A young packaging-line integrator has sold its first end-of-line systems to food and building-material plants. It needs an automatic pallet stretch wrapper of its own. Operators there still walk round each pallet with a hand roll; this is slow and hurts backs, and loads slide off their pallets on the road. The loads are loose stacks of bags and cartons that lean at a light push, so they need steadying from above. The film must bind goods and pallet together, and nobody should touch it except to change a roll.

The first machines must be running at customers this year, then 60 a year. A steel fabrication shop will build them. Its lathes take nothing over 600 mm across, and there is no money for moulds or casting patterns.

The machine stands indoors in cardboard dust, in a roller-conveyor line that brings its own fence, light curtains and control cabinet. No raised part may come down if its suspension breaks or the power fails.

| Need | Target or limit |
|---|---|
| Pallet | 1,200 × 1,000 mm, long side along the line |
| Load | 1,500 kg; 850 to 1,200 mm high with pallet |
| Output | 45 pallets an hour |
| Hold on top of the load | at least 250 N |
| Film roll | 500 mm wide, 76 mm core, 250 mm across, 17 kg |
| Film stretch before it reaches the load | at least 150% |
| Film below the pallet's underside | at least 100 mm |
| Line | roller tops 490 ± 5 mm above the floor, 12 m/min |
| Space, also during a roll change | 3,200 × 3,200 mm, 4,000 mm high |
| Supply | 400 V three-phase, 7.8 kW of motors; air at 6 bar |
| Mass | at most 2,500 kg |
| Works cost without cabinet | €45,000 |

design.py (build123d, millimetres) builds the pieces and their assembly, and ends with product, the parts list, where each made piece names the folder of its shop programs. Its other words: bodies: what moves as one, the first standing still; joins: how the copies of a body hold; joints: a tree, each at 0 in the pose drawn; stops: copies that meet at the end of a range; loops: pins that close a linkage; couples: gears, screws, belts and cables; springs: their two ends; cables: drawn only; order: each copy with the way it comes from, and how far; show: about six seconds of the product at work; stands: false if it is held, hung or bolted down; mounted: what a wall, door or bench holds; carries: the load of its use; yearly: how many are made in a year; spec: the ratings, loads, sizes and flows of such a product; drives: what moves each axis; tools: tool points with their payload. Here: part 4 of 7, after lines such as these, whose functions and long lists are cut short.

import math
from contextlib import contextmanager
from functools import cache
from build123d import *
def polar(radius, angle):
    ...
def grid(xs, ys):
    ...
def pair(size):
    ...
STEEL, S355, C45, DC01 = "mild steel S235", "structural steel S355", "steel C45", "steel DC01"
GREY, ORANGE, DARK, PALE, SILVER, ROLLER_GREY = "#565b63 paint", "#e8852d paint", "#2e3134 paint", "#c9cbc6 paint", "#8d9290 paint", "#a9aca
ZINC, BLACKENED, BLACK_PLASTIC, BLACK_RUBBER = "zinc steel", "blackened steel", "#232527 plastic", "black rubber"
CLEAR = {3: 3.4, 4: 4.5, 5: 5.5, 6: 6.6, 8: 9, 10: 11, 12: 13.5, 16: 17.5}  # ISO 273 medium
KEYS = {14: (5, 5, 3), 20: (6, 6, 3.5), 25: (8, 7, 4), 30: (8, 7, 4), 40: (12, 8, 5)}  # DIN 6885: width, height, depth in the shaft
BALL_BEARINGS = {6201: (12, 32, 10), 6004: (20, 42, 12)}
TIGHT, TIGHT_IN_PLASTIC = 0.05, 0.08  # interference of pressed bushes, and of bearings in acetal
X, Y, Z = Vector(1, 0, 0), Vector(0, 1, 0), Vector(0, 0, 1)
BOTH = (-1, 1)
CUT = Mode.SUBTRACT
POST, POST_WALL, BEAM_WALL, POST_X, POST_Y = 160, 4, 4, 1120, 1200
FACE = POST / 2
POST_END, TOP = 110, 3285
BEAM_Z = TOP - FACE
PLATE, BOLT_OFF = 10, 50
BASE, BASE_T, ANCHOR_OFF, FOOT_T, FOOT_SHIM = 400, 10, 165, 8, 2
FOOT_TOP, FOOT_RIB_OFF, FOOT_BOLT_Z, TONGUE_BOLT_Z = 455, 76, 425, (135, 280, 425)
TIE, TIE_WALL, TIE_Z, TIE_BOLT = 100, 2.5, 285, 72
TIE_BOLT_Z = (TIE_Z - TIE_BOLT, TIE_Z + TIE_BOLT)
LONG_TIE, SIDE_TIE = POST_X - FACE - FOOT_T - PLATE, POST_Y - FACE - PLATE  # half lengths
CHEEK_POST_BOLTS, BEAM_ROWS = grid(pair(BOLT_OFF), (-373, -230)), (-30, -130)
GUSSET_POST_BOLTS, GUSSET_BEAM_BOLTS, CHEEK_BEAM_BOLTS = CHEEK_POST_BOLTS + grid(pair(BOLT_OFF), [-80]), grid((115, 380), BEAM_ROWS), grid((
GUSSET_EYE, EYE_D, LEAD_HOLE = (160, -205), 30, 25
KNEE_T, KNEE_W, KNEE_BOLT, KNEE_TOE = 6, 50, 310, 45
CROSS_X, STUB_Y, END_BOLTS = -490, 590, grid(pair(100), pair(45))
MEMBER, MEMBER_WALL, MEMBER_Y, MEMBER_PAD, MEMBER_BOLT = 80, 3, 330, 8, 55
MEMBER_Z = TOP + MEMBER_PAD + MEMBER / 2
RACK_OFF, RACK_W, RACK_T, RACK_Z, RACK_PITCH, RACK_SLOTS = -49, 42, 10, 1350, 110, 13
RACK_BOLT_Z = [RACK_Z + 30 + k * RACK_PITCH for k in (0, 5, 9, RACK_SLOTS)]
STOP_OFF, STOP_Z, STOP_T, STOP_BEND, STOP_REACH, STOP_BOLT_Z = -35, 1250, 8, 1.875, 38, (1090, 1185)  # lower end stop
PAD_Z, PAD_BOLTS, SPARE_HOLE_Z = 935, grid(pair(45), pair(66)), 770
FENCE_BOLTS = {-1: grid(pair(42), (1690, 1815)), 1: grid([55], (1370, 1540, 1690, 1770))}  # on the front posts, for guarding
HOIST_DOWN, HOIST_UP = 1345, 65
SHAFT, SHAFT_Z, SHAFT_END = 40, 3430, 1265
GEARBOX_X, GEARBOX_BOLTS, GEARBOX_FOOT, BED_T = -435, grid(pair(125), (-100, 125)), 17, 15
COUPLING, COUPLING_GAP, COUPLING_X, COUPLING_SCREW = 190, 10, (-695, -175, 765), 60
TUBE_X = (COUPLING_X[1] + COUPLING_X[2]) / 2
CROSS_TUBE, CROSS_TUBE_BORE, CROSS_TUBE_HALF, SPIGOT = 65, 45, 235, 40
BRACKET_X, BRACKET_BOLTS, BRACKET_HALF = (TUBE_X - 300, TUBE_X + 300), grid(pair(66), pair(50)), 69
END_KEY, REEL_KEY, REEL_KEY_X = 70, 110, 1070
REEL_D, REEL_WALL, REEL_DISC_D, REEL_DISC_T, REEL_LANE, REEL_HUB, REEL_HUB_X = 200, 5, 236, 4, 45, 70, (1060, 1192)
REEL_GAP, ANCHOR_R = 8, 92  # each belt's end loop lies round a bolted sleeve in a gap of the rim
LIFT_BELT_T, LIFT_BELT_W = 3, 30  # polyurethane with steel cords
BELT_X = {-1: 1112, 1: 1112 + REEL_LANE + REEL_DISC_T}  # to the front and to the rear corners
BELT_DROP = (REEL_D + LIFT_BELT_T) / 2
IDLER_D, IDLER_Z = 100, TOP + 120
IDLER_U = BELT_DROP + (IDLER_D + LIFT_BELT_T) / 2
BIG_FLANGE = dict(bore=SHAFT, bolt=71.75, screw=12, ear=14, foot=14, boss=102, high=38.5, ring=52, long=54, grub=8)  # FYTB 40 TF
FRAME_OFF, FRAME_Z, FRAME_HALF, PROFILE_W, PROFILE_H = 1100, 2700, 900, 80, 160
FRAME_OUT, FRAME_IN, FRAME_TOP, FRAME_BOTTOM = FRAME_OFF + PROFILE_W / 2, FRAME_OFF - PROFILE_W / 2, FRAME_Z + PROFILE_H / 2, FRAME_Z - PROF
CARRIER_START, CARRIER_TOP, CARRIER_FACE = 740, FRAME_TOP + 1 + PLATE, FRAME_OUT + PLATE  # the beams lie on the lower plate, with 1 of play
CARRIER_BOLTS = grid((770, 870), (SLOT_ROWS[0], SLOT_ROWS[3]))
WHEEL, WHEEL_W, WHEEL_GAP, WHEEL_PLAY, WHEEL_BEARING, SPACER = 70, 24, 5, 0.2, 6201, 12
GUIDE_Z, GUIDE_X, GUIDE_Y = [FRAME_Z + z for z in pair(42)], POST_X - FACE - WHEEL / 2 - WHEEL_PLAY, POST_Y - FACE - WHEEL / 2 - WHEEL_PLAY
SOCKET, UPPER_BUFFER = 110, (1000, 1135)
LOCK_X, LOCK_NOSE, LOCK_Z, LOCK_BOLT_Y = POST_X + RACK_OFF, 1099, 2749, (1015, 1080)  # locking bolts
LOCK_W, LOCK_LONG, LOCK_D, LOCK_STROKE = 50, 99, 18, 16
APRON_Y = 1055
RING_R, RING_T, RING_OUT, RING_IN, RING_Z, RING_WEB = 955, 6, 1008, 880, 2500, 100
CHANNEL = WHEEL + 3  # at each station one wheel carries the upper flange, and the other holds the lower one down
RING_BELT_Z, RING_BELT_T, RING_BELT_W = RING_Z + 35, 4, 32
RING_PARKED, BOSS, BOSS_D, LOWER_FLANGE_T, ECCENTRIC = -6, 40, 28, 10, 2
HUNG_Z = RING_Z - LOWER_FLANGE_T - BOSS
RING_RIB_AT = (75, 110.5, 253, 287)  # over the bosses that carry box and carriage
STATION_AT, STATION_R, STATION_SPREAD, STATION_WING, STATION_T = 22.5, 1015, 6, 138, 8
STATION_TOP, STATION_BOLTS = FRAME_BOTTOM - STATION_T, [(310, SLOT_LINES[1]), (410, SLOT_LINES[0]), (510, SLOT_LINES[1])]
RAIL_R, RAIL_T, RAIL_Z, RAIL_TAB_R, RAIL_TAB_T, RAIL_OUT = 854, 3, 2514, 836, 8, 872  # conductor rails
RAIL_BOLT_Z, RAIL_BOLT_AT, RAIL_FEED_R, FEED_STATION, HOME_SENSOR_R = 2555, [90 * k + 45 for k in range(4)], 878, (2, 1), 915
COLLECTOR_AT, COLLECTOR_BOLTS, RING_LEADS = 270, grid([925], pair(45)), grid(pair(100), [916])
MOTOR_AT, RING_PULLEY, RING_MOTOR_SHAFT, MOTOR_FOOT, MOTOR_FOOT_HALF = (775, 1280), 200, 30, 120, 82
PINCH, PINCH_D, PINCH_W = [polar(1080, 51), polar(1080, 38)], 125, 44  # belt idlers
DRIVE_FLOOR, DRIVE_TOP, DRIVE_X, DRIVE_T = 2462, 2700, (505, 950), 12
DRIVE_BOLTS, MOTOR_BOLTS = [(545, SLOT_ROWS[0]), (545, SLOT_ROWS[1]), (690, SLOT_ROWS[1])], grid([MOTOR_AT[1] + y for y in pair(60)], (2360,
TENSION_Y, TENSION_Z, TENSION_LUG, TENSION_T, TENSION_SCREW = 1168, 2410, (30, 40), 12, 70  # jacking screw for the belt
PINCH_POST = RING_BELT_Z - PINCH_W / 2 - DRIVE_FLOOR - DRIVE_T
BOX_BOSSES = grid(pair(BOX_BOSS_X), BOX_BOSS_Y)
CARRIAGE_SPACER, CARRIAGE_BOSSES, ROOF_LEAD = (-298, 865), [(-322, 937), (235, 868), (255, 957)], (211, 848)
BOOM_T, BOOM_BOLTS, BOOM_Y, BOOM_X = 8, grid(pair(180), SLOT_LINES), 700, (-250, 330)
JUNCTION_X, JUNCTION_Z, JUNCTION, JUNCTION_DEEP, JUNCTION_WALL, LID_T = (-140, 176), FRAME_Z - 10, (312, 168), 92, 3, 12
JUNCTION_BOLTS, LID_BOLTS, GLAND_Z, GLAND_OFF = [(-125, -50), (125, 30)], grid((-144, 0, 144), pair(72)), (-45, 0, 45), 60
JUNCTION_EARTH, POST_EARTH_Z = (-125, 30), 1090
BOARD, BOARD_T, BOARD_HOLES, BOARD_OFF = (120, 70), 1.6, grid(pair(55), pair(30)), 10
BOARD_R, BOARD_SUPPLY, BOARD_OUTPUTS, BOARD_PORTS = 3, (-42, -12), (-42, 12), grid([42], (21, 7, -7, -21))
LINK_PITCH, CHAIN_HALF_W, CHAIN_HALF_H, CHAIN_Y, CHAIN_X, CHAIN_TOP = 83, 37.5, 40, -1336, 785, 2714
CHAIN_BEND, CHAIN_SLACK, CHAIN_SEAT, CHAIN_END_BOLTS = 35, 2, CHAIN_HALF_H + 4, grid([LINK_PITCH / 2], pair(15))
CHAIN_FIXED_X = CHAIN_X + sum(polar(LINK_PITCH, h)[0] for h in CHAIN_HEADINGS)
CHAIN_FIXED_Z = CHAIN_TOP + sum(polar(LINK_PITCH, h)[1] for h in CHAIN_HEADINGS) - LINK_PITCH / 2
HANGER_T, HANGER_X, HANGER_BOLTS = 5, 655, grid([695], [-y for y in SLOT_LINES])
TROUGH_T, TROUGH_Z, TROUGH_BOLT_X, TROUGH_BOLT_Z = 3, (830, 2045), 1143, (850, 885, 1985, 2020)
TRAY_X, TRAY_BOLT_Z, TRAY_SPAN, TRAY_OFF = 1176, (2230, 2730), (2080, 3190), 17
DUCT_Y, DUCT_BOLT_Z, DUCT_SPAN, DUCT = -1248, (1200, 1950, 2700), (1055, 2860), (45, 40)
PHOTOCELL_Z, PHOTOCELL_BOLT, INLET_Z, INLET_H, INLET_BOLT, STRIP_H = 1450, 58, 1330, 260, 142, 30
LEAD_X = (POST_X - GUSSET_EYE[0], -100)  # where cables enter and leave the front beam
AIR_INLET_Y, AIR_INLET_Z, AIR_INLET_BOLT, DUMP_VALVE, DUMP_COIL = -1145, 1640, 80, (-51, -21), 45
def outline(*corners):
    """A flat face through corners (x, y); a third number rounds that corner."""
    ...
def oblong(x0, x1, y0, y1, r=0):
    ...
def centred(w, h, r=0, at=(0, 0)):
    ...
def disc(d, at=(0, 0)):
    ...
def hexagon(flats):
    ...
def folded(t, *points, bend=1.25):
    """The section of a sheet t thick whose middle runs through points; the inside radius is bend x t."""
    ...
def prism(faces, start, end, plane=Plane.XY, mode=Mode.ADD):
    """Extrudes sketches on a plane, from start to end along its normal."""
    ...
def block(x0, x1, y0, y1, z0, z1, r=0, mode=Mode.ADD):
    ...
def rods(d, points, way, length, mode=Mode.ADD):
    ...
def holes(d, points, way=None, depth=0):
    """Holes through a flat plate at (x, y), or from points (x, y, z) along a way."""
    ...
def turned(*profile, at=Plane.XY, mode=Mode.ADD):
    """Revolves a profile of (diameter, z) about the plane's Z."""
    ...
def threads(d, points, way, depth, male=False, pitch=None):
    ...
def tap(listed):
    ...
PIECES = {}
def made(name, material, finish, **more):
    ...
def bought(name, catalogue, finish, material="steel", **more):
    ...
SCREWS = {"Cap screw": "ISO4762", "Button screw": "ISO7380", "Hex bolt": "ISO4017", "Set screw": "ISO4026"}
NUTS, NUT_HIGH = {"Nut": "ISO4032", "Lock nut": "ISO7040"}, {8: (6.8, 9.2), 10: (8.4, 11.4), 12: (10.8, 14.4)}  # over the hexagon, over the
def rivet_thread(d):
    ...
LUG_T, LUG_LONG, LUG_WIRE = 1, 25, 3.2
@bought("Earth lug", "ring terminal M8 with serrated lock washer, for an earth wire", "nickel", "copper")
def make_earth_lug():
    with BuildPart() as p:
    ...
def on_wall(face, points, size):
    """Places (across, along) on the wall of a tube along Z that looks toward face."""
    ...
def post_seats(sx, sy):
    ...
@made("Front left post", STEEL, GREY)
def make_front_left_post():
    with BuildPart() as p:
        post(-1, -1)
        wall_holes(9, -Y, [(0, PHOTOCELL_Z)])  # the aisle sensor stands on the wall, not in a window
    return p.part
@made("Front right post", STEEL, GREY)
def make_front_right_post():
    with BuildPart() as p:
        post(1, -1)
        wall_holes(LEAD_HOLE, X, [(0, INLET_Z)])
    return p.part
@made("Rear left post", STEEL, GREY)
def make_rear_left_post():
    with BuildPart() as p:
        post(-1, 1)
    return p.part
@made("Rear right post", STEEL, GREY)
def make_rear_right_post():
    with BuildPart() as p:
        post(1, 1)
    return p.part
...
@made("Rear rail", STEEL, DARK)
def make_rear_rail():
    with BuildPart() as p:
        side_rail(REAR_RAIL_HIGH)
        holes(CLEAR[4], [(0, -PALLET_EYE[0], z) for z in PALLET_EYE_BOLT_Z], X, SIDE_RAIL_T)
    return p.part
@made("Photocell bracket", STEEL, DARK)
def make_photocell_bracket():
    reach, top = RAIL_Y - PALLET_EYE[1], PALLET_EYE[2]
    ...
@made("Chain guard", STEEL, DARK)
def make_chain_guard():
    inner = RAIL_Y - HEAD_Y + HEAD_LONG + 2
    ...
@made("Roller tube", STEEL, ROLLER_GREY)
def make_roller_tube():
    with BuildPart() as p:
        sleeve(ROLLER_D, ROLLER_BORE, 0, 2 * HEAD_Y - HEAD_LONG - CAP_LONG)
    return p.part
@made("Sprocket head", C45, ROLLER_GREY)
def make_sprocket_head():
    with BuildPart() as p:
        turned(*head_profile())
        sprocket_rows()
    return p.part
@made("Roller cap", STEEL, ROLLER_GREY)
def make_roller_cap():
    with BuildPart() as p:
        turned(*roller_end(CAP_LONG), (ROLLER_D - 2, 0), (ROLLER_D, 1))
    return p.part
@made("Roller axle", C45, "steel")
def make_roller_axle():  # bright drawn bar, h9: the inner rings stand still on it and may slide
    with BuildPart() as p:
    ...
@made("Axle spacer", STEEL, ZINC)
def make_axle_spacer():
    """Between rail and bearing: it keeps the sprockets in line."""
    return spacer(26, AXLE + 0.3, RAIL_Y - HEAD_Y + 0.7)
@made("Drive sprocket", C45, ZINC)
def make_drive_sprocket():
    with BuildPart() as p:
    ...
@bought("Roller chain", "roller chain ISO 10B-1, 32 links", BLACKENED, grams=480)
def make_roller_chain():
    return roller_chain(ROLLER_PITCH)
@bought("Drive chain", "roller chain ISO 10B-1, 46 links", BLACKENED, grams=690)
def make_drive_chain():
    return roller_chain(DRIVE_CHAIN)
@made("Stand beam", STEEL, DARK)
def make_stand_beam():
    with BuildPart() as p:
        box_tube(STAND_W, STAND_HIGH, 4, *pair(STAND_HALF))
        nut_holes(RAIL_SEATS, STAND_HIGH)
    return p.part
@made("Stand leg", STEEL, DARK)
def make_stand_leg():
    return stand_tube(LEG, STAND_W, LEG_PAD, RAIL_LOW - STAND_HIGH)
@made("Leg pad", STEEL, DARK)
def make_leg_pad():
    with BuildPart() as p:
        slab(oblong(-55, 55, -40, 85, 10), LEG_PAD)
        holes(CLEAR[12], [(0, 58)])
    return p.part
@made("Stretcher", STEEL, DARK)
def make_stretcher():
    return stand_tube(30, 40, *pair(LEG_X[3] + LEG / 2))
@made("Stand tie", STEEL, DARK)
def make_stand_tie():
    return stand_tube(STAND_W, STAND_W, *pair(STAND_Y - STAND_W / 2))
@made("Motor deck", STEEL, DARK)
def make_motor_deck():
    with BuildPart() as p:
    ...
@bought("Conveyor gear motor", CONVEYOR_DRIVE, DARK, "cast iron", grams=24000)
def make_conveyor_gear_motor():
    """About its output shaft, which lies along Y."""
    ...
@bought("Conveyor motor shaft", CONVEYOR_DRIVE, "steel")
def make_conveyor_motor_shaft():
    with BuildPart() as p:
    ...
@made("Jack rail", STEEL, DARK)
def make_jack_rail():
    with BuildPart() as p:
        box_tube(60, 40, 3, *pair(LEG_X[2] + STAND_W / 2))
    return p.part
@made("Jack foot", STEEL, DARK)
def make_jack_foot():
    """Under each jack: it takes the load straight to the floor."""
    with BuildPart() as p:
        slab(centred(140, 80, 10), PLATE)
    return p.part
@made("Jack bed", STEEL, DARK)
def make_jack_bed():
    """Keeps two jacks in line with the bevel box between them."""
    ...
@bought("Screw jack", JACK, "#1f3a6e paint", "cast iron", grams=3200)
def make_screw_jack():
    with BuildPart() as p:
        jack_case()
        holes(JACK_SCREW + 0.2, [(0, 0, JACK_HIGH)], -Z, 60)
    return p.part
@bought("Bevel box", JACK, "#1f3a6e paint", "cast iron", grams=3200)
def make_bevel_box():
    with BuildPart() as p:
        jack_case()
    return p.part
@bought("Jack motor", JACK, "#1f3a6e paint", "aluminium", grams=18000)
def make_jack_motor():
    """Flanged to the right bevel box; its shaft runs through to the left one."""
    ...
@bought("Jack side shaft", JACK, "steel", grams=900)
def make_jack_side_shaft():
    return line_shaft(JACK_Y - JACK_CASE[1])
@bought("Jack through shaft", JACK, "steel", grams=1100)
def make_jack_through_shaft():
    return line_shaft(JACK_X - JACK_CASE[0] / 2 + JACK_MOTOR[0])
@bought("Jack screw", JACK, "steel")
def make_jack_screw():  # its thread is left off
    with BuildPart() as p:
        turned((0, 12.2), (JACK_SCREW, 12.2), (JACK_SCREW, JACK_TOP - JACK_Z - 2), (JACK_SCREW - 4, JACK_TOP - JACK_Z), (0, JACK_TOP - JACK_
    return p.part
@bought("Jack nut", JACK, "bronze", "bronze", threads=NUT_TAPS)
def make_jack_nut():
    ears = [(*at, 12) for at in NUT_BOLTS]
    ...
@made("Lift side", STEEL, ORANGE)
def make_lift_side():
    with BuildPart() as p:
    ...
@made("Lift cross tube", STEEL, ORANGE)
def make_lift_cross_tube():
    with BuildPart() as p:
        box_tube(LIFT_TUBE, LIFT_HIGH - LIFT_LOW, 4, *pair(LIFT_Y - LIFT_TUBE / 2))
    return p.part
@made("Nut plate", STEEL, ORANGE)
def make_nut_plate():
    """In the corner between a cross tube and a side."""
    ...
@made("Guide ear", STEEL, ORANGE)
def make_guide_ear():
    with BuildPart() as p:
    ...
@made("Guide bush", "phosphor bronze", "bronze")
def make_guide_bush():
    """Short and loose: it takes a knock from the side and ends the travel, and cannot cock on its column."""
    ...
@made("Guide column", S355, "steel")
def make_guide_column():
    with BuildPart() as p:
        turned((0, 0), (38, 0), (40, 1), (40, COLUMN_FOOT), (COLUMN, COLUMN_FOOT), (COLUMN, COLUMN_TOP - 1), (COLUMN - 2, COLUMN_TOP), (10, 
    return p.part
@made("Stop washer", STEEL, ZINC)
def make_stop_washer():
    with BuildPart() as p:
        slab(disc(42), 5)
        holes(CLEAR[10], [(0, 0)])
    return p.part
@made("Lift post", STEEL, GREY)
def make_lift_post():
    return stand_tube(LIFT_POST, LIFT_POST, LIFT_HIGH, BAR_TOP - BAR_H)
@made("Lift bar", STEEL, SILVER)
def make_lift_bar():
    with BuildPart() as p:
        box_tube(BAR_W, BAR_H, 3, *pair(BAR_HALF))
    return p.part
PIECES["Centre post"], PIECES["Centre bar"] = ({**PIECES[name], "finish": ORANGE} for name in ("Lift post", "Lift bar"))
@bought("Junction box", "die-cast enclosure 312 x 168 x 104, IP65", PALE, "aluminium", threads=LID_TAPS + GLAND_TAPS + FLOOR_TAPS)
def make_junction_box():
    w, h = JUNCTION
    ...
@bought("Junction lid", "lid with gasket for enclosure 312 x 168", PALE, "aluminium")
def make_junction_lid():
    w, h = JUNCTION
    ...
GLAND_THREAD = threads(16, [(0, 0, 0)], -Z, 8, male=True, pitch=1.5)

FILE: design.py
@bought("Gland", "cable gland M16 x 1.5, black polyamide", BLACK_PLASTIC, "PA6", threads=GLAND_THREAD)
def make_gland():
    with BuildPart() as p:
        prism(hexagon(19), 0, 4)
        turned((0, 4), (21, 4), (21, 20), (15, 25), (0, 25))
        tap(GLAND_THREAD)
        holes(10.2, [(0, 0)])
    return p.part


GLAND_NUT_THREAD = threads(16, [(0, 0, 0)], Z, 5, pitch=1.5)


@bought("Gland nut", "lock nut M16 x 1.5 for a cable gland, polyamide", BLACK_PLASTIC, "PA6", threads=GLAND_NUT_THREAD)
def make_gland_nut():
    with BuildPart() as p:
        prism(hexagon(22), 0, 5)
        tap(GLAND_NUT_THREAD)
    return p.part


BOX_GAP = JUNCTION_X[1] - JUNCTION_X[0] - JUNCTION[0]


@bought("Box gasket", "self-adhesive flange gasket for joining two enclosures, EPDM foam 6 thick", BLACK_RUBBER, "foam")
def make_box_gasket():  # seals the leads' way from box to box; drawn as squeezed, by a third
    with BuildPart() as p:
        prism(centred(40, 130, 5), 0, BOX_GAP)
        holes(16, grid([0], GLAND_Z))
    return p.part


@bought("Terminal strip", "terminal strip, 16 ways, 500 V 32 A, with earth terminals", "#b8bcc0 plastic", "PA6")
def make_terminal_strip():
    with BuildPart() as p:
        block(-62, 62, -37, 37, 0, 3, 3)
        prism([oblong(x - 2.9, x + 2.9, -22, 22) for x in (6.2 * (k - 7.5) for k in range(16))], 3, STRIP_H)
        holes(CLEAR[3], BOARD_HOLES)
    return p.part


@made("Sensor board", "FR4", "green")
def make_sensor_board():  # fused 24 V and four sensor inputs with lamps
    with BuildPart() as p:
        prism(centred(*BOARD, BOARD_R), 0, BOARD_T)
        holes(3.2, BOARD_HOLES)
    return p.part


PILLAR_THREADS = threads(3, [(0, 0, 0)], -Z, 4, male=True) + threads(3, [(0, 0, BOARD_OFF)], -Z, 7)


@bought("Board pillar", "hexagon spacer M3 x 10, male and female", "brass", "brass", threads=PILLAR_THREADS)
def make_board_pillar():
    with BuildPart() as p:
        prism(hexagon(5.5), 0, BOARD_OFF)
        tap(PILLAR_THREADS)
    return p.part


def chain_link():
    """From its rear pivot along X; the bend's inside is +Y. The plates step inward at the rear pivot and outward at the front one."""
    w, h, eye = CHAIN_HALF_W, CHAIN_HALF_H, 38
    web = oblong(13, LINK_PITCH - 13, -h, h)
    for side in BOTH:
        for near, far, pivot, other in ((w - 8.5, w - 4.4, 0, LINK_PITCH), (w - 4.1, w, LINK_PITCH, 0)):
            plate = (web - disc(2 * eye + 0.6, (other, 0)) + disc(2 * eye, (pivot, 0))).face()
            prism(plate, *sorted((side * near, side * far)))
        block(31, LINK_PITCH - 31, *sorted((side * (h - 6), side * h)), 4 - w, w - 4)
    holes(14.3, [(0, 0)])
    holes(14, [(LINK_PITCH, 0)])


ENERGY_CHAIN = "energy chain 58 x 65 inside, pitch 83, R 148"
END_TAPS = threads(6, [(x, -CHAIN_SEAT, z) for x, z in CHAIN_END_BOLTS], Y, 10)


@bought("Chain link", ENERGY_CHAIN + ": link", BLACK_PLASTIC, "PA6-GF30")
def make_chain_link():
    with BuildPart() as p:
        chain_link()
    return p.part


def chain_end(start, end):
    """A link with a seat for two screws, squared off at its free end."""
    with BuildPart() as p:
        chain_link()
        block(31, LINK_PITCH - 31, -CHAIN_SEAT, -CHAIN_HALF_H, -30, 30)
        for side in BOTH:
            block(start, end, *pair(CHAIN_HALF_H), *sorted((side * (CHAIN_HALF_W - 8.5), side * CHAIN_HALF_W)))
        tap(END_TAPS)
    return p.part


@bought("Moving chain end", ENERGY_CHAIN + ": moving end bracket", BLACK_PLASTIC, "PA6-GF30", threads=END_TAPS)
def make_moving_chain_end():
    return chain_end(-38, 40)


@bought("Fixed chain end", ENERGY_CHAIN + ": fixed end bracket", BLACK_PLASTIC, "PA6-GF30", threads=END_TAPS)
def make_fixed_chain_end():
    return chain_end(LINK_PITCH - 40, LINK_PITCH + 38)


@bought("Chain pivot", ENERGY_CHAIN + ": pivot plug", "#e6c83c plastic", "PA6")
def make_chain_pivot():
    with BuildPart() as p:
        turned((0, -8.5), (14 + TIGHT, -8.5), (14 + TIGHT, 0), (30, 0), (30, 1.5), (0, 1.5))
    return p.part


@made("Chain hanger", STEEL, ORANGE)
def make_chain_hanger():
    """Lies on the front beam; its leg hangs beside the energy chain."""
    t, leg, front = HANGER_T, CHAIN_X - CHAIN_SEAT, CHAIN_Y - CHAIN_HALF_W - 5
    with BuildPart() as p:
        prism(folded(t, (HANGER_X, FRAME_TOP + t / 2), (leg - t / 2, FRAME_TOP + t / 2), (leg - t / 2, 2545)), 1215, -front, Plane.XZ)
        prism(outline((-1200, 2750), (-1200, 2540), (CHAIN_Y + 15, 2540), (CHAIN_Y + 50, 2660), (-1215, 2750)), leg - t, leg, Plane.YZ, CUT)
        block(HANGER_X, leg - 16, front, -FRAME_IN, FRAME_TOP, FRAME_TOP + t)
        prism(folded(t, (front + 20, FRAME_TOP + t / 2), (front - 10, FRAME_TOP + t / 2), (front - 10, FRAME_TOP - 55)), HANGER_X, leg - 16, Plane.YZ)
        holes(CLEAR[8], [(x, y, FRAME_TOP) for x, y in HANGER_BOLTS], Z, t)
        holes(CLEAR[6], [(leg, CHAIN_Y + y, CHAIN_TOP - z) for z, y in CHAIN_END_BOLTS], -X, t)
    return p.part


@made("Chain trough", STEEL, ORANGE)
def make_chain_trough():
    t, web, wall, lip = TROUGH_T, CHAIN_FIXED_X + CHAIN_SEAT + TROUGH_T / 2, -POST_Y - FACE, CHAIN_Y - CHAIN_HALF_W - 8
    with BuildPart() as p:
        prism(folded(t, (web - 36, lip), (web, lip), (web, wall - 12)), *TROUGH_Z)
        for z0, z1 in ((TROUGH_Z[0], TROUGH_BOLT_Z[1] + 20), (TROUGH_BOLT_Z[2] - 20, TROUGH_Z[1])):
            prism(folded(t, (web, wall - 20), (web, wall - t / 2), (TROUGH_BOLT_X + 10, wall - t / 2)), z0, z1)
        holes(CLEAR[6], [(TROUGH_BOLT_X, wall, z) for z in TROUGH_BOLT_Z], -Y, t)
        holes(CLEAR[6], [(web - t, CHAIN_Y + y, CHAIN_FIXED_Z) for _, y in CHAIN_END_BOLTS], X, 2 * t)
    return p.part


@bought("Mesh tray", "wire mesh cable tray 55 x 35 with two wall clips", ZINC)
def make_mesh_tray():
    """Upright; its open side looks toward -Y, and y = 0 is the wall."""
    low, high = TRAY_SPAN
    with BuildPart() as p:
        for z in range(low + 5, high, 100):
            prism(folded(3, (-26, -TRAY_OFF - 35), (-26, -TRAY_OFF - 3), (26, -TRAY_OFF - 3), (26, -TRAY_OFF - 35)), z, z + 3)
        rods(4, [(x, -TRAY_OFF - y, low) for x, y in ((-10, 1), (10, 1), (-28, 18), (28, 18), (-28, 33), (28, 33))], Z, high - low)
        for z in TRAY_BOLT_Z:
            block(-14, 14, -TRAY_OFF - 1, 0, z - 12, z + 12)
        holes(CLEAR[6], [(0, 0, z) for z in TRAY_BOLT_Z], -Y, 30)
        holes(12, [(0, -6, z) for z in TRAY_BOLT_Z], -Y, 30)
    return p.part


@bought("Slotted duct", "slotted cable duct 45 x 40", "#9a9d9e plastic", "PVC")
def make_slotted_duct():
    """Upright; x = 0 is the wall."""
    w, deep = DUCT
    with BuildPart() as p:
        block(0, deep, -w / 2, w / 2, *DUCT_SPAN)
        block(2, deep - 2, 2 - w / 2, w / 2 - 2, *DUCT_SPAN, mode=CUT)
        prism([oblong(9, deep - 5, z, z + 9) for z in range(DUCT_SPAN[0] + 10, DUCT_SPAN[1] - 15, 22)], -w / 2, 2 - w / 2, Plane.XZ, CUT)
        holes(CLEAR[6], [(0, 0, z) for z in DUCT_BOLT_Z], X, 2)
        holes(12, [(deep, 0, z) for z in DUCT_BOLT_Z], -X, 2)
    return p.part


BARREL_THREAD = threads(12, [(0, 0, 0)], -Z, 14, male=True, pitch=1)


def barrel_sensor():
    with BuildPart() as p:
        prism(hexagon(17), 0, 4)
        turned((0, 4), (12, 4), (12, 28), (9, 30), (0, 30))
        tap(BARREL_THREAD)
    return p.part


@bought("Photocell", "diffuse photoelectric sensor M12 x 1, 24 V PNP", "nickel", "brass", threads=BARREL_THREAD)
def make_photocell():
    return barrel_sensor()


@bought("Proximity switch", "inductive proximity switch M12 x 1, 4 mm, 24 V PNP", "nickel", "brass", threads=BARREL_THREAD)
def make_proximity_switch():
    return barrel_sensor()


@bought("Aisle sensor", "laser presence sensor 24 V in a guard", BLACK_PLASTIC, "PC")
def make_aisle_sensor():  # looks out at the aisle in front of the machine
    with BuildPart() as p:
        device(70, 98, 22, PHOTOCELL_BOLT)
        block(-24, 24, 0, 40, 20, 22, 3, CUT)
    return p.part


@bought("Inlet box", "terminal box with two-channel emergency stop and two heavy-duty connectors: 32 poles 400 V 16 A with earth, and 108 poles for signals", GREY, "aluminium", grams=3000)
def make_inlet_box():  # where the cabinet's cables end
    with BuildPart() as p:
        device(150, INLET_H, 60, INLET_BOLT, 6)
        for x0, x1, y1 in ((-70, 12, -26), (26, 70, 0)):
            block(x0, x1, -120, y1, 60, 82, 6)
            block(x0 + 6, x1 - 6, -112, y1 - 8, 66, 82, 3, CUT)
        turned((0, 60), (26, 60), (26, 78), (40, 80), (38, 90), (0, 93), at=Plane(origin=(0, 65, 0)))
        holes(LEAD_HOLE + 8, [(0, 0, 0)], Z, 2)
    return p.part


@bought("Air regulator", "compressed air filter regulator G1/4, 6 bar, with shut-off valve and monitored 24 V safety dump valve with soft start", "#b8bcc0 plastic", "aluminium", grams=800)
def make_air_regulator():
    with BuildPart() as p:
        block(-20, 20, -AIR_INLET_BOLT - 8, AIR_INLET_BOLT + 8, 0, 4, 3)
        block(DUMP_VALVE[0], 21, 0, 42, 4, 62, 4)
        block(DUMP_VALVE[0] + 2, DUMP_VALVE[1] - 2, -DUMP_COIL, 0, 22, 52, 3)
        turned((0, -70), (24, -70), (36, -58), (36, 0), (28, 0), (28, 70), (0, 70), at=Plane(origin=(0, 0, 36), z_dir=Y))
        holes(CLEAR[5], grid([0], pair(AIR_INLET_BOLT)))
    return p.part


# ---------------------------------------------------------------- placing copies, in the order of assembly

PLACES, BODIES, JOINS, ORDER = {}, {"frame": []}, [], []
JOINTS, COUPLES, LOOPS, STOPS, SPRINGS, DRIVES, CABLES, MOUNTED, GROUPS = [], [], [], [], [], [], [], [], []
NOW = {"origin": Vector(), "axes": (X, Y, Z), "body": "frame", "steps": ORDER, "gather": None}


def way(v):
    v = Vector(*v)
    return NOW["axes"][0] * v.X + NOW["axes"][1] * v.Y + NOW["axes"][2] * v.Z


def point(p):
    return NOW["origin"] + way(p)


def plain(v):
    return [round(n, 10) + 0 for n in v]


@contextmanager
def changed(**values):
    before = dict(NOW)
    NOW.update(values)
    yield
    NOW.update(before)


def local(at=(0, 0, 0), x=X, y=Y, z=Z, turn=0):
    """Sizes inside count from this origin and along these axes, which may be mirrored."""
    x, y, z = (Vector(*v).rotate(Axis.Z, turn) for v in (x, y, z))
    return changed(origin=point(at), axes=(way(x), way(y), way(z)))


def corner(sx, sy):
    return local(x=X * sx, y=Y * sy)


def on(body):
    return changed(body=body)


def step(copies, come):
    """come: the move from its place outward, a list of such moves, or how it is laid in place."""
    if isinstance(come, str):
        how = {"in_place": come}
    elif isinstance(come, list):
        how = {"path": [plain(way(move)) for move in come]}
    else:
        how = {"from": plain(way(come).normalized()), "travel": round(Vector(*come).length, 1)} if come is not None and NOW["steps"] else {}
    NOW["steps"].append({"put": copies, **how})


@contextmanager
def together(come):
    copies = []
    with changed(gather=copies):
        yield
    step(copies, come)


@contextmanager
def group(label, come):
    """What is built aside first and then put in as one."""
    steps = []
    with changed(steps=steps):
        yield
    GROUPS.append(label)
    label = f"{label} {GROUPS.count(label)}"
    ORDER.append({"group": label, "steps": steps})
    step(["@" + label], come)


def place(name, at, x, z, come, joins):
    PLACES.setdefault(name, []).append(Plane(origin=point(at), x_dir=x, z_dir=z).location)
    copy = f"{name}-{len(PLACES[name])}"
    BODIES.setdefault(NOW["body"], []).append(copy)
    JOINS.extend([copy, other, how] for how, others in joins.items() for other in ([others] if isinstance(others, str) else others))
    step([copy], come) if NOW["gather"] is None else NOW["gather"].append(copy)
    return copy


def put(name, at=(0, 0, 0), z=Z, x=None, come=None, **joins):
    """A copy with its own Z and X along these ways; joins are named as weld=other, press=other."""
    x = x if x is not None else Y if abs(Vector(*z).normalized().X) > 0.999 else X - Vector(*z).normalized() * Vector(*z).normalized().X
    return place(name, at, way(x), way(z), come, joins)


def lay(name, at, u=X, v=Y, come=None, **joins):
    """A flat plate, its middle plane through at, its sketch's axes along u and v."""
    return place(name, at, way(u), way(u).cross(way(v)), come, joins)


def screws(kind, d, length, points, out, *way_in):
    name = f"{kind} M{d}x{length}"
    PIECES[name] = {"bought": f"{SCREWS[kind]} M{d}x{length}", "finish": ZINC}
    with together(list(way_in) or out * (length + 3)):
        return [put(name, p, out) for p in points]


def nuts(kind, d, points, out, come=None):
    PIECES[f"{kind} M{d}"] = {"bought": f"{NUTS[kind]} M{d}", "finish": ZINC}
    with together(out * 25 if come is None else come):
        return [put(f"{kind} M{d}", p, out) for p in points]


def rivet_nuts(tube, seats, size):
    """Sets the nuts in the walls of a tube that has just been put; they are upset behind the wall, listed as crimped."""
    plane = Plane(PLACES[tube.rpartition("-")[0]][-1])
    with changed(origin=plane.origin, axes=(plane.x_dir, plane.y_dir, plane.z_dir)):
        for d, face, points in seats:
            PIECES[f"Rivet nut M{d}"] = {"bought": f"blind rivet nut M{d}, knurled, small countersunk head", "finish": ZINC, "material": "steel", "threads": rivet_thread(d)}
            with together(face * 25):
                for at in on_wall(face, points, size):
                    put(f"Rivet nut M{d}", at, face, crimp=tube)


def earth(at, out, along, *through):
    """A lug for an M8 stud of its own, and the green and yellow wire that ends in it."""
    put("Earth lug", at, out, along, out * 20)
    cable(4, "#a9c23a plastic", *through, via(NOW["body"], Vector(*at) + along * LUG_LONG + out * LUG_WIRE, -along))


def ball_bearing(number, at, z, come, **joins):
    PIECES[f"Bearing {number}"] = {"bought": f"BEARING {number}"}
    return put(f"Bearing {number}", at, z, come=come, **joins)


def cable_bush(hole, at, out, wall, travel=60):
    PIECES[f"Cable bush {hole}"] = {"bought": f"snap-in cable bush for a {hole} mm hole", "finish": BLACK_PLASTIC, "material": "PA6"}
    put(f"Cable bush {hole}", at, out, come=out * travel, press=wall)  # its fingers snap behind the wall


def key(d, length, at, z, x, come):
    name = f"Key {d}x{length}"
    PIECES[name] = {"bought": f"parallel key DIN 6885 B {KEYS[d][0]}x{KEYS[d][1]}x{length}", "finish": "steel", "material": "steel"}
    return put(name, at, z, x, come)


def joint(name, kind, base, moves, at, axis, span=None, **more):
    JOINTS.append({"name": name, "type": kind, "on": base, "moves": moves, "at": plain(point(at)), "axis": plain(way(axis)), **({"range": list(span)} if span else {}), **more})


def loop(first, second, at, axis, along=None):
    LOOPS.append({"between": [first, second], "at": plain(point(at)), "axis": plain(way(axis)), **({"type": "slot", "along": plain(way(along))} if along else {})})


def via(body, at, heading):
    return [body, plain(point(at)), plain(way(heading).normalized())]


def route(*corners, r=40, body=None):
    """A cable's way from corner to corner on one body, with bends of radius r."""
    body, corners = body or NOW["body"], [Vector(*c) for c in corners]
    through = [via(body, corners[0], corners[1] - corners[0])]
    for k, (before, here, after) in enumerate(zip(corners, corners[1:], corners[2:])):
        come, go = here - before, after - here
        leg = min(r * math.tan(math.radians(come.get_angle(go)) / 2), (0.49 if k else 0.95) * come.length, (0.49 if k < len(corners) - 3 else 0.95) * go.length)
        through += [via(body, here - come.normalized() * leg, come), via(body, here + go.normalized() * leg, go)]
    return through + [via(body, corners[-1], corners[-1] - corners[-2])]


def round_drum(body, centre, radius, start, end):
    """A belt's way on a drum, between two ways from its centre that are square to each other."""
    return [via(body, Vector(*centre) + (start * c + end * s) * radius, end * c - start * s) for c, s in (polar(1, a) for a in range(0, 91, 30))]


def cable(d, finish, *through):
    CABLES.append({"d": d, "finish": finish, "through": list(through)})


CORNERS, INLET_CORNER = grid(BOTH, BOTH), (1, -1)
POST_NAMES = {(-1, -1): "Front left post", (1, -1): "Front right post", (-1, 1): "Rear left post", (1, 1): "Rear right post"}
LOWER_BUFFERS, KNEES = {}, {}


def build_posts():
    for sx, sy in CORNERS:
        with corner(sx, sy), local((POST_X, POST_Y, 0)):
            with group("foot", Z * 600):
                base = lay("Base plate", Z * (BASE_T / 2))
                lay("Foot tongue", Y * (FACE - POST_WALL - PLATE / 2), X, Z, Z * 100, weld=base)
                for side in BOTH:
                    inside = FACE + FOOT_SHIM * (side > 0)
                    wall = lay("Foot cheek", X * (side * (inside + FOOT_T / 2)), Y, Z, Z * 100, weld=base)
                    for y in pair(FOOT_RIB_OFF):
                        lay("Foot rib", (side * (inside + FOOT_T), y, BASE_T), X * side, Z, X * (side * 150), weld=[base, wall])
            MOUNTED.append(base)
        with group("post", Z * 400):
            upright = put(POST_NAMES[sx, sy], (sx * POST_X, sy * POST_Y, 0))
            rivet_nuts(upright, post_seats(sx, sy), POST)
        if (sx, sy) == INLET_CORNER:
            cable_bush(LEAD_HOLE, (POST_X + FACE, -POST_Y, INLET_Z), X, upright)
        with corner(sx, sy), local((POST_X, POST_Y, 0)):
            screws("Button screw", 10, 16, [(x, FACE, z) for x, z in grid(pair(BOLT_OFF), TONGUE_BOLT_Z)], Y)
            lay("Foot shim", X * (FACE + FOOT_SHIM / 2), Y, Z, Z * 300)
            screws("Button screw", 10, 30, [(FACE + FOOT_SHIM + FOOT_T, y, z) for y, z in grid(pair(BOLT_OFF), (*TIE_BOLT_Z, FOOT_BOLT_Z))], X)
    for side in BOTH:
        for name, half, along, middle in (("Long tie", LONG_TIE, X, Y * (side * POST_Y)), ("Side tie", SIDE_TIE, Y, X * (side * POST_X))):
            middle, across = middle + Z * TIE_Z, Z.cross(along)
            with group("tie", Z * 400):
                tie = put(name, middle, along, across)
                for end in BOTH:
                    lay("Tie plate", middle + along * (end * (half + PLATE / 2)), across, Z, along * (end * 50), weld=tie)
            for end in BOTH:
                screws("Button screw", 10, 40 if along.X else 30, [middle + along * (end * half) + across * u + Z * v for u, v in grid(pair(BOLT_OFF), pair(TIE_BOLT))], along * -end, along * (-end * 160))
    for sx, sy in CORNERS:
        with corner(sx, sy), local((POST_X, POST_Y, 0)):
            screws("Button screw", 10, 30, [(-FACE - FOOT_T, y, FOOT_BOLT_Z) for y in pair(BOLT_OFF)], -X)
            for out, across in ((-X, Y), (-Y, X)):
                lay("Mounting pad", out * (FACE + 3) + Z * PAD_Z, across, Z, out * 50)
                screws("Button screw", 8, 20, [out * (FACE + 6) + across * u + Z * (PAD_Z + v) for u, v in PAD_BOLTS], out)
            put("Stop bracket", (STOP_OFF, -FACE, 0), Z, -Y, -Y * 80)
            screws("Button screw", 8, 25, [(STOP_OFF, -FACE - STOP_T, z) for z in STOP_BOLT_Z], -Y)
            lay("Safety rack", (RACK_OFF, -FACE - RACK_T / 2, 0), X, Z, -Y * 80)
            screws("Button screw", 8, 25, [(RACK_OFF, -FACE - RACK_T, z) for z in RACK_BOLT_Z], -Y)
            LOWER_BUFFERS[sx, sy] = put("Buffer", (STOP_OFF, -FACE - STOP_REACH, STOP_Z), come=Z * 30)
        if sy < 0:
            screws("Button screw", 8, 16, [(sx * POST_X + x, -POST_Y - FACE, z) for x, z in FENCE_BOLTS[sx]], -Y)


def mount_cheek(sy, side):
    lay("Reel cheek" if sy < 0 else "Idler cheek", X * (side * (FACE + PLATE / 2)), -Y, Z, X * (side * 60))
    under_knee = [(BOLT_OFF, CHEEK_POST_BOLTS[0][1])] * (side < 0)
    screws("Button screw", 10, 30, [(side * (FACE + PLATE), -u, v) for u, v in CHEEK_POST_BOLTS if (u, v) not in under_knee], X * side)


def build_top():
    for sx, sy in CORNERS:
        with corner(sx, sy), local((POST_X, POST_Y, TOP)):
            mount_cheek(sy, -1)
            gusset = lay("Gusset", Y * (FACE + PLATE / 2), -X, Z, Y * 60)
            if (sx, sy) == INLET_CORNER:
                cable_bush(EYE_D, (-GUSSET_EYE[0], FACE + PLATE, GUSSET_EYE[1]), Y, gusset)
            screws("Button screw", 10, 30, [(-u, FACE + PLATE, v) for u, v in GUSSET_POST_BOLTS], Y)
    for sx, name in ((-1, "Left beam"), (1, "Right beam")):  # a side beam is laid against its inner cheeks, and the outer ones close on it
        with group("side beam", X * (sx * 300)):
            rivet_nuts(put(name, (sx * POST_X, 0, BEAM_Z), Y, Z), BEAM_SEATS[name], POST)
        for side in BOTH:
            for sy in BOTH if side > 0 else ():
                with corner(sx, sy), local((POST_X, POST_Y, TOP)):
                    mount_cheek(sy, side)
            screws("Button screw", 10, 30, [(sx * (POST_X + side * (FACE + PLATE)), sy * (POST_Y - u), TOP + v) for u, v in CHEEK_BEAM_BOLTS for sy in BOTH], X * (sx * side))
    with group("rear beam", Z * 450):
        rivet_nuts(put("Rear beam", (0, POST_Y, BEAM_Z), X, Y), BEAM_SEATS["Rear beam"], POST)
    inner = POST_Y - FACE - PLATE
    with group("cross frame", Z * 450):
        beam = put("Cross beam", (CROSS_X, 0, BEAM_Z), Y, Z)
        for side in BOTH:
            lay("Beam end plate", (CROSS_X, side * (inner + PLATE / 2), BEAM_Z), X, Z, Y * (side * 50), weld=beam)
            stub = put("Stub beam", (CROSS_X - FACE, side * STUB_Y, BEAM_Z), -X, Y, -X * 50, weld=beam)
            lay("Beam end plate", (FACE + PLATE / 2 - POST_X, side * STUB_Y, BEAM_Z), Y, Z, -X * 50, weld=stub)
        rivet_nuts(beam, BEAM_SEATS["Cross beam"], POST)
    screws("Cap screw", 10, 30, [(FACE + PLATE - POST_X, y + u, BEAM_Z + v) for y in pair(STUB_Y) for u, v in END_BOLTS], X)
    with group("front beam", Z * 450):
        beam = put("Front beam", (0, -POST_Y, BEAM_Z), X, Y)
        lay("Gearbox bed", (GEARBOX_X, -POST_Y, TOP + BED_T / 2), come=Z * 50, weld=beam)
        rivet_nuts(beam, BEAM_SEATS["Front beam"], POST)
        cable_bush(LEAD_HOLE, (LEAD_X[0], -POST_Y, TOP - POST), -Z, beam)
        cable_bush(LEAD_HOLE, (LEAD_X[1], FACE - POST_Y, BEAM_Z), Y, beam)
    for sy in BOTH:
        screws("Cap screw", 10, 30, [(CROSS_X + u, sy * inner, BEAM_Z + v) for u, v in END_BOLTS], -Y * sy, -Y * (sy * 120))
    for sx, sy in CORNERS:
        with corner(sx, sy), local((POST_X, POST_Y, TOP)):
            screws("Button screw", 10, 30, [(-u, FACE + PLATE, v) for u, v in GUSSET_BEAM_BOLTS], Y)
            KNEES[sx, sy] = put("Knee", -Y * BOLT_OFF, Z, -X, [(-30, 0, -10), -X * 200])
            screws("Button screw", 10, 35, [(-FACE - PLATE - KNEE_T, -BOLT_OFF, CHEEK_POST_BOLTS[0][1])], -X)
            screws("Button screw", 10, 25, [(-KNEE_BOLT, -BOLT_OFF, -POST - KNEE_T)], -Z, -Z * 60)
    for y in pair(MEMBER_Y):
        with group("press member", Z * 200):
            member = put("Press member", (0, y, MEMBER_Z), X, Y)
            for x in (CROSS_X, POST_X):
                lay("Member pad", (x, y, TOP + MEMBER_PAD / 2), come=-Z * 50, weld=member)
            rivet_nuts(member, MEMBER_SEATS, MEMBER)
        screws("Cap screw", 10, 25, [(x, y + v, TOP + MEMBER_PAD) for x, v in grid((CROSS_X, POST_X), pair(MEMBER_BOLT))], Z)


def flange_bearing(name, sizes, at, out, along, come, turning=None, nuts_come=None):
    """Housing and ring go on together; the housing is screwed to the plate behind it."""
    at = Vector(*at)
    with together(come):
        put(name, at, out, along)
        with on(turning or NOW["body"]):
            put(name + " ring", at, out, along)
    if sizes is BIG_FLANGE:
        nuts("Nut", 12, [at - out * PLATE + along * u for u in pair(sizes["bolt"])], -out, nuts_come)
    screws("Cap screw", sizes["screw"], 35 if sizes is BIG_FLANGE else 16, [at + out * sizes["foot"] + along * u for u in pair(sizes["bolt"])], out, out * (sizes["long"] + 25))


def lock_ring(sizes, at, out, along):
    length = sizes["grub"]
    screws("Set screw", sizes["grub"], length, [Vector(*at) + out * ((sizes["high"] + sizes["long"]) / 2) + along * (sizes["bore"] / 2 + length)], along)


def build_hoist():
    key_top = SHAFT / 2 + KEYS[SHAFT][1] - KEYS[SHAFT][2]
    rings = []

    def coupling(x, come):
        with on("hoist shaft"):
            put("Jaw coupling", X * x, X, Z, come)

    def end_key(x, side, come):
        with on("hoist shaft"):
            key(SHAFT, END_KEY, X * (x + side * COUPLING_GAP / 2), X * side, Z, come)

    with local((0, -POST_Y, SHAFT_Z)):
        with together(Z * 300):
            motor = put("Hoist gear motor", X * GEARBOX_X)
            with on("hoist shaft"):
                output = put("Hoist output shaft", X * GEARBOX_X, X, Z)
        screws("Hex bolt", 12, 30, [(GEARBOX_X + x, y, TOP + BED_T + GEARBOX_FOOT - SHAFT_Z) for x, y in GEARBOX_BOLTS], Z)
        for x, side in zip(COUPLING_X, (1, -1)):
            end_key(x, side, Z * 40)
            coupling(x, [-X * (side * 95), Z * 200])
        with group("cross shaft", [X * 95, Z * 300]):
            with on("hoist shaft"):
                tube = put("Cross tube", X * TUBE_X, X, Z)
                for side in BOTH:
                    put("Cross journal", X * (TUBE_X + side * CROSS_TUBE_HALF), X * side, Z, X * (side * 60), weld=tube)
            for x, side in zip(BRACKET_X, BOTH):
                with local(X * x), group("shaft bracket", X * (side * 260)):
                    floor = TOP + PLATE - SHAFT_Z
                    foot = lay("Bracket foot", Z * (floor - PLATE / 2))
                    upright = lay("Bracket upright", (0, 0, 0), Y, Z, Z * 50, weld=foot)
                    for sy in BOTH:
                        lay("Bracket rib", (0, sy * (BRACKET_HALF + 3), floor), X, Z, Y * (sy * 50), weld=[foot, upright])
                    flange_bearing("Shaft bearing", BIG_FLANGE, X * (-side * PLATE / 2), -X * side, Z, -X * (side * 120), "hoist shaft")
                rings.append((X * (x - side * PLATE / 2), -X * side))
            end_key(COUPLING_X[1], 1, Z * 40)
            end_key(COUPLING_X[2], -1, Z * 40)
        screws("Cap screw", 10, 30, [(x + u, v, TOP + PLATE - SHAFT_Z) for x in BRACKET_X for u, v in BRACKET_BOLTS], Z)
        coupling(COUPLING_X[2], [X * 95, Z * 200])
        for sx, name, x in ((-1, "Left reel shaft", COUPLING_X[0]), (1, "Right reel shaft", COUPLING_X[2])):
            end_key(x, sx, [X * (sx * 95), Z * 200])
            with local(x=X * sx):
                inner, outer = X * (POST_X - FACE - PLATE), X * (POST_X + FACE + PLATE)
                flange_bearing("Shaft bearing", BIG_FLANGE, inner, -X, Z, Z * 250, "hoist shaft")
                with on("hoist shaft"):
                    with group("reel", Z * 300):
                        hub = put("Reel hub", X * REEL_HUB_X[0], X, Z)
                        last = lay("Reel disc", X * (BELT_X[-1] - (REEL_LANE + REEL_DISC_T) / 2), Y, Z, -X * 60, weld=hub)
                        for lane in BELT_X.values():
                            rim = put("Reel rim", X * lane, X, -Y, X * 150, weld=last)
                            last = lay("Reel disc", X * (lane + (REEL_LANE + REEL_DISC_T) / 2), Y, Z, X * 100, weld=[hub, rim])
                        with together(-Y * 60):
                            for lane in BELT_X.values():
                                put("Anchor sleeve", (lane - REEL_LANE / 2, -ANCHOR_R, 0), X)
                        screws("Cap screw", 10, 120, [(BELT_X[1] + REEL_LANE / 2 + REEL_DISC_T, -ANCHOR_R, 0)], X)
                        nuts("Lock nut", 10, [(BELT_X[-1] - REEL_LANE / 2 - REEL_DISC_T, -ANCHOR_R, 0)], -X)
                    put(name, X * SHAFT_END, -X, Z, X * 600)
                    key(SHAFT, REEL_KEY, X * REEL_KEY_X, X, Z, X * 220)
                    screws("Set screw", 8, 12, [(REEL_HUB_X[0] + 14, 0, key_top + 12)], Z)
                flange_bearing("Shaft bearing", BIG_FLANGE, outer, X, -Z, X * 80, "hoist shaft", Y * 150)
                with on("hoist shaft"):
                    lock_ring(BIG_FLANGE, inner, -X, Z)
                    lock_ring(BIG_FLANGE, outer, X, -Z)
        with on("hoist shaft"):
            for at, out in rings:
                lock_ring(BIG_FLANGE, at, out, Z)
            screws("Set screw", 8, 20, [(x + u, 0, key_top + 20) for x in COUPLING_X for u in pair(COUPLING_SCREW)], Z)
        joint("hoist shaft", "hinge", "frame", "hoist shaft", (0, 0, 0), X)
    for sx in BOTH:  # the idlers turn in their bearings, but are listed with the frame
        with local((sx * POST_X, POST_Y - IDLER_U, IDLER_Z), X * sx):
            lane = BELT_X[1] - POST_X
            flange_bearing("Shaft bearing", BIG_FLANGE, -X * (FACE + PLATE), -X, Z, -X * 80)
            put("Idler pulley", X * lane, X, Z, Z * 200)
            put("Idler shaft", (0, 0, 0), X, come=X * 320)
            flange_bearing("Shaft bearing", BIG_FLANGE, X * (FACE + PLATE), X, Z, X * 80)
            for side in BOTH:
                lock_ring(BIG_FLANGE, X * (side * (FACE + PLATE)), X * side, Z)
            screws("Set screw", 8, 12, [(lane - REEL_LANE / 2 - 17, 0, SHAFT / 2 + 12)], Z)
    # Each flat belt is drawn as its cords, side by side, without the turns that lie on its reel (1.5 at the bottom, 3.6 at the top)
    for sx, sy in CORNERS:
        for k in range(LIFT_BELT_W // LIFT_BELT_T // 2):
            x, drop = sx * (BELT_X[sy] - LIFT_BELT_W / 2 + LIFT_BELT_T * (2 * k + 1)), POST_Y - BELT_DROP
            reel = (x, -POST_Y, SHAFT_Z)
            start = round_drum("hoist shaft", reel, BELT_DROP, -Y, Z)[:1] + round_drum("frame", reel, BELT_DROP, -Y, Z)[1:]
            over = round_drum("frame", reel, BELT_DROP, Z, Y)[1:] if sy < 0 else round_drum("frame", (x, POST_Y - IDLER_U, IDLER_Z), IDLER_U - BELT_DROP, Z, Y)
            cable(LIFT_BELT_T, BLACK_RUBBER, *start, *over, via("lift", (x, sy * drop, CARRIER_TOP + SOCKET), -Z))
    COUPLES.append({"follows": "hoist shaft", "drive": "hoist", "ratio": round(math.degrees(1 / BELT_DROP), 4), "cable": True})
    STOPS.extend([{"joint": "hoist", "at": -HOIST_DOWN, "between": [CARRIERS[1, 1][0], LOWER_BUFFERS[1, 1]]}, {"joint": "hoist", "at": HOIST_UP, "between": [CARRIERS[1, 1][1], KNEES[1, 1]]}])
    DRIVES.append({"joint": "hoist", "by": [motor, output], "rated": 6700, "peak": 8000, "speed": 290, "brake": True})  # 14.6 N m x 54 x 0.95 on the full reels, radius 111


CARRIERS = {}  # at each corner, what meets the lower and the upper stop


def stations():
    """Each beam has a right-hand and a left-hand station."""
    for quarter in range(4):
        for hand in BOTH:
            with local(turn=90 * quarter), local(x=X * hand):
                yield quarter, hand


def mount_wheel(at, out, come):
    """The wheel is set to its post in the plate's slot. It turns on its bearing, but is listed with the frame that carries it"""
    with group("wheel", come):
        wheel = put("Wheel", at, out)
        ball_bearing(WHEEL_BEARING, at + out * SPACER, out, out * 40, press=wheel)
        put("Wheel spacer", at, out, come=out * -40)
    screws("Cap screw", 12, 50, [at + out * (SPACER + BALL_BEARINGS[WHEEL_BEARING][2])], out)
    nuts("Lock nut", 12, [at - out * PLATE], -out)


def mount_roller(at, out, along, rise, *way_in):
    """A key in the stud's end turns the tyre onto its track and holds it while the nut is tightened, all from outside the ring. It is listed with the frame"""
    put("Track roller", at, out, along * math.sqrt(ECCENTRIC ** 2 - rise ** 2) + Z * rise, [out * 27, *way_in])
    nuts("Lock nut", 12, [at - out * STATION_T], -out)


def mount_lock(name):
    nose = Vector(LOCK_X, LOCK_NOSE, LOCK_Z)
    with together(Y * 150):
        housing = put("Lock housing", nose, Y, Z)
        with on(name):
            bolt = put("Lock bolt", nose, Y, Z)
    screws("Cap screw", 8, 20, [(LOCK_X, y, CARRIER_TOP) for y in LOCK_BOLT_Y], Z)
    joint(name, "slide", "lift", name, nose, Y, (0, LOCK_STROKE))
    DRIVES.append({"joint": name, "by": [housing, bolt], "rated": 20, "peak": 40, "speed": 200})

def mount_idler(at, floor):
    """It turns on its bearings, but is listed with the frame that carries it"""
    with local((*at, DRIVE_FLOOR + DRIVE_T + PINCH_POST)):
        put("Idler post", -Z * PINCH_POST, come=Z * 30, weld=floor)
        with group("belt idler", Z * 50):
            wheel = put("Belt idler")
            ball_bearing(WHEEL_BEARING, (0, 0, 0), Z, -Z * 20, press=wheel)
            put("Idler sleeve", Z * BALL_BEARINGS[WHEEL_BEARING][2], come=Z * 40)
            ball_bearing(WHEEL_BEARING, Z * PINCH_W, -Z, Z * 20, press=wheel)
        screws("Cap screw", 12, 60, [Z * PINCH_W], Z)


def slot_nuts(quarter):
    """Where a beam has nuts, as (place, way out of the slot), with the beam along X at +Y; the front beam is quarter 2."""
    nuts = [((s * x, FRAME_OUT, z), Y) for s in BOTH for x, z in CARRIER_BOLTS] + [((s * x, y, FRAME_BOTTOM), -Z) for s in BOTH for x, y in STATION_BOLTS]
    if quarter == 0:
        nuts += [((x, y, FRAME_TOP), Z) for x, y in BOOM_BOLTS]
    if quarter == 2:
        nuts += [((x, FRAME_OUT, z), Y) for x, z in DRIVE_BOLTS] + [((-x - u, FRAME_OUT, JUNCTION_Z + v), Y) for x in JUNCTION_X for u, v in (*JUNCTION_BOLTS, JUNCTION_EARTH)]
        nuts += [((-x, -y, FRAME_TOP), Z) for x, y in HANGER_BOLTS]
    return nuts


def build_lift():
    with on("lift"):
        for quarter, (sx, sy) in zip(range(4), ((-1, 1), (-1, -1), (1, -1), (1, 1))):
            with local(turn=90 * quarter):
                with group("frame beam", -Y * 450):
                    put("Frame beam", (0, FRAME_OFF, FRAME_Z), X, Y)
                    with together(X * (2 * FRAME_HALF)):
                        for at, out in slot_nuts(quarter):
                            put("Slot nut", at, out, X)
            with corner(sx, sy), group("carrier", (200, 200, 0)):
                floor = lay("Carrier plate", Z * (FRAME_BOTTOM - PLATE / 2))
                faces = [(lay(name, out * (FRAME_OUT + PLATE / 2), along, Z, Z * 50, weld=floor), along, out, at) for name, along, out, at in (("Carrier front", X, Y, GUIDE_X), ("Carrier side", Y, X, GUIDE_Y))]
                lay("Carrier plate", Z * (CARRIER_TOP - PLATE / 2), come=Z * 50, weld=[f[0] for f in faces])
                for face, along, out, at in faces:
                    for z in GUIDE_Z:
                        put("Wheel guard", along * at + out * CARRIER_FACE + Z * z, out, along, out * 80, weld=face)
                if (sx, sy) == (1, 1):
                    lay("Carrier apron", Y * APRON_Y, X, Z, -Z * 50, weld=floor)
                for _, along, out, at in faces:
                    for z in GUIDE_Z:
                        mount_wheel(along * at + out * CARRIER_FACE + Z * z, out, along * 120)
                mount_lock(POST_NAMES[sx, sy].lower().replace("post", "lock"))
                put("Belt socket", (BELT_X[sy], POST_Y - BELT_DROP, CARRIER_TOP), come=Z * 30)
                CARRIERS[sx, sy] = floor, put("Buffer", (*UPPER_BUFFER, CARRIER_TOP), come=Z * 30)
        for sx, sy in CORNERS:
            with corner(sx, sy):
                screws("Cap screw", 8, 20, [(CARRIER_FACE, y, z) for y, z in CARRIER_BOLTS], X)
                screws("Cap screw", 8, 20, [(x, CARRIER_FACE, z) for x, z in CARRIER_BOLTS if z > DRIVE_TOP or (sx, sy) != (-1, -1)], Y)
    with on("ring"), local(turn=RING_PARKED), group("ring", -Z * 300):
        web = put("Ring web", Z * RING_Z)
        upper, lower = [], []
        for quarter in range(4):  # the quadrants' butts and the web's seam are welded and ground flush; no lathe takes the ring, so it runs as welded, on soft tyres
            along, across = polar(1, 90 * quarter), polar(1, 90 * quarter + 90)
            butts = [quarter - 1] * (quarter > 0) + [0] * (quarter == 3)
            upper.append(lay("Upper flange", Z * (RING_Z + CHANNEL + RING_T / 2), along, across, Z * 80, weld=[web, *(upper[k] for k in butts)]))
            lower.append(lay("Lower flange", Z * (RING_Z - LOWER_FLANGE_T / 2), along, across, -Z * 50, weld=[web, *(lower[k] for k in butts)]))
        for angle in RING_RIB_AT:
            lay("Ring rib", Z * RING_Z, polar(1, angle), Z, Z * 110, weld=[web, lower[round(angle / 90)]])
        for flange, places in ((lower[1], CARRIAGE_BOSSES), (lower[3], [(x, -y) for x, y in BOX_BOSSES])):
            with together(-Z * 50):
                for x, y in places:
                    put("Ring boss", (x, y, HUNG_Z), weld=flange)
        home = 270 + STATION_AT - RING_PARKED
        lay("Home flag", Z * (RING_Z + RING_WEB + 1.5), polar(1, home), polar(1, home + 90), Z * 30, weld=web)
        for x, y in RING_LEADS:
            cable_bush(LEAD_HOLE, (x, -y, RING_Z), Z, lower[3])
    with on("lift"):
        for station in stations():
            radial = Vector(*on_station(1))
            with group("station", [radial * 145, -Z * 25, radial * 200]):
                top = lay("Station plate", Z * (FRAME_BOTTOM - STATION_T / 2))
                wall = put("Station web", (0, 0, 0), Z, radial, -Z * 50, weld=top)
                for angle in pair(STATION_SPREAD):
                    out = Vector(*on_station(1, angle))
                    lay("Station rib", out * (STATION_R + STATION_T) + Z.cross(out) * -math.copysign(54, angle) + Z * STATION_TOP, out, Z, -Z * 120, weld=[top, wall])
                mount_roller(radial * (RING_R + WHEEL / 2 + WHEEL_PLAY) + Z * STATION_TOP, -Z, Z.cross(radial), 0, radial * -100)
                for side in BOTH:
                    out = Vector(*on_station(1, side * STATION_SPREAD))
                    mount_roller(out * STATION_R + Z * (RING_Z + CHANNEL / 2), -out, Z.cross(out) * side, side * (WHEEL / 2 + WHEEL_PLAY - CHANNEL / 2))
            screws("Cap screw", 8, 20, [(x, y, STATION_TOP) for x, y in STATION_BOLTS], -Z)
            if station == FEED_STATION:
                cable_bush(15, (*on_station(RAIL_FEED_R), FRAME_BOTTOM), Z, top, 300)
        with group("conductor ring", -Z * 300):
            hoop = put("Rail hoop", Z * RAIL_Z)
            with together(Z * 30):
                for _ in stations():
                    lay("Rail tab", (*on_station(RAIL_TAB_R), STATION_TOP - RAIL_TAB_T / 2), on_station(1), on_station(1, 90), weld=hoop)
            put("Conductor rails", Z * RAIL_BOLT_Z, come=-Z * 120)
            for angle in RAIL_BOLT_AT:
                screws("Cap screw", 6, 12, [(*polar(RAIL_R - RAIL_T - 0.02, angle), RAIL_BOLT_Z)], -Vector(*polar(1, angle)))
        screws("Cap screw", 8, 16, [(*polar(RAIL_TAB_R, STATION_AT + 45 * k), FRAME_BOTTOM) for k in range(8)], Z)
    with on("ring"), local(turn=RING_PARKED + COLLECTOR_AT):
        put("Collector", Z * RING_Z, come=[X * 6.5, Z * 200])
        screws("Cap screw", 6, 12, [(x, y, RING_Z + 6) for x, y in COLLECTOR_BOLTS], Z)
    with local(turn=180), on("lift"):
        lay("Drive packer", Y * (FRAME_OUT + PLATE / 2), X, Z, Y * 50)
        with group("drive bracket", Y * 650):
            plate = lay("Drive plate", Y * (CARRIER_FACE + PLATE / 2), X, Z)
            wall = lay("Motor plate", X * (MOTOR_AT[0] + MOTOR_FOOT + PLATE / 2), Y, Z, Y * 50, weld=plate)
            lug = Vector(MOTOR_AT[0] + MOTOR_FOOT - TENSION_LUG[0] / 2, TENSION_Y, TENSION_Z)
            lay("Tension lug", lug, X, Z, -X * 50, weld=wall)
            floor = lay("Drive floor", Z * (DRIVE_FLOOR + DRIVE_T / 2), come=-Y * 50, weld=plate)
            lay("Drive side", X * (DRIVE_X[0] + 15), Y, Z, Z * 50, weld=[plate, floor])
            lay("Drive rib", (DRIVE_X[1] - 15, 0, DRIVE_FLOOR + DRIVE_T), Y, Z, Z * 50, weld=[plate, floor])
            for at in PINCH:
                mount_idler(at, floor)
        screws("Cap screw", 8, 30, [(x, CARRIER_FACE + PLATE, z) for x, z in DRIVE_BOLTS + CARRIER_BOLTS if z < DRIVE_TOP], Y)
        with local((*MOTOR_AT, RING_BELT_Z)), group("ring drive", Y * 300):
            with together(None):
                motor = put("Ring gear motor")
                with on("ring pulley"):
                    shaft = put("Ring motor shaft")
            with on("ring pulley"):
                key(RING_MOTOR_SHAFT, 56, Z * -18, Z, X, X * 20)
                pulley = put("Ring pulley", come=Z * 90)
                screws("Set screw", 8, 12, [(RING_MOTOR_SHAFT / 2 + 3 + 12, 0, 33)], X)
            joint("ring pulley", "hinge", "lift", "ring pulley", (0, 0, 0), Z)
        screws("Hex bolt", 10, 25, [(MOTOR_AT[0] + MOTOR_FOOT + PLATE, y, z) for y, z in MOTOR_BOLTS], X)
        belt = put("Ring belt", Z * RING_BELT_Z, come="threaded")  # and spliced in place
        nuts("Nut", 10, [lug - Y * (TENSION_T / 2)], -Y)
        screws("Hex bolt", 10, TENSION_SCREW, [(lug.X, MOTOR_AT[1] - MOTOR_FOOT_HALF - TENSION_SCREW, lug.Z)], -Y)
    JOINTS.insert(0, {"name": "hoist", "type": "slide", "on": "frame", "moves": "lift", "at": [0, 0, FRAME_Z], "axis": [0, 0, 1], "range": [-HOIST_DOWN, HOIST_UP]})
    joint("ring", "hinge", "lift", "ring", Z * RING_BELT_Z, Z)
    COUPLES.append({"follows": "ring pulley", "drive": "ring", "between": [pulley, web], "belt": belt})
    DRIVES.append({"joint": "ring", "by": [motor, shaft], "rated": 480, "peak": 720, "speed": 243, "brake": True})  # 14.6 N m x 3.7 x 9.55 x 0.93
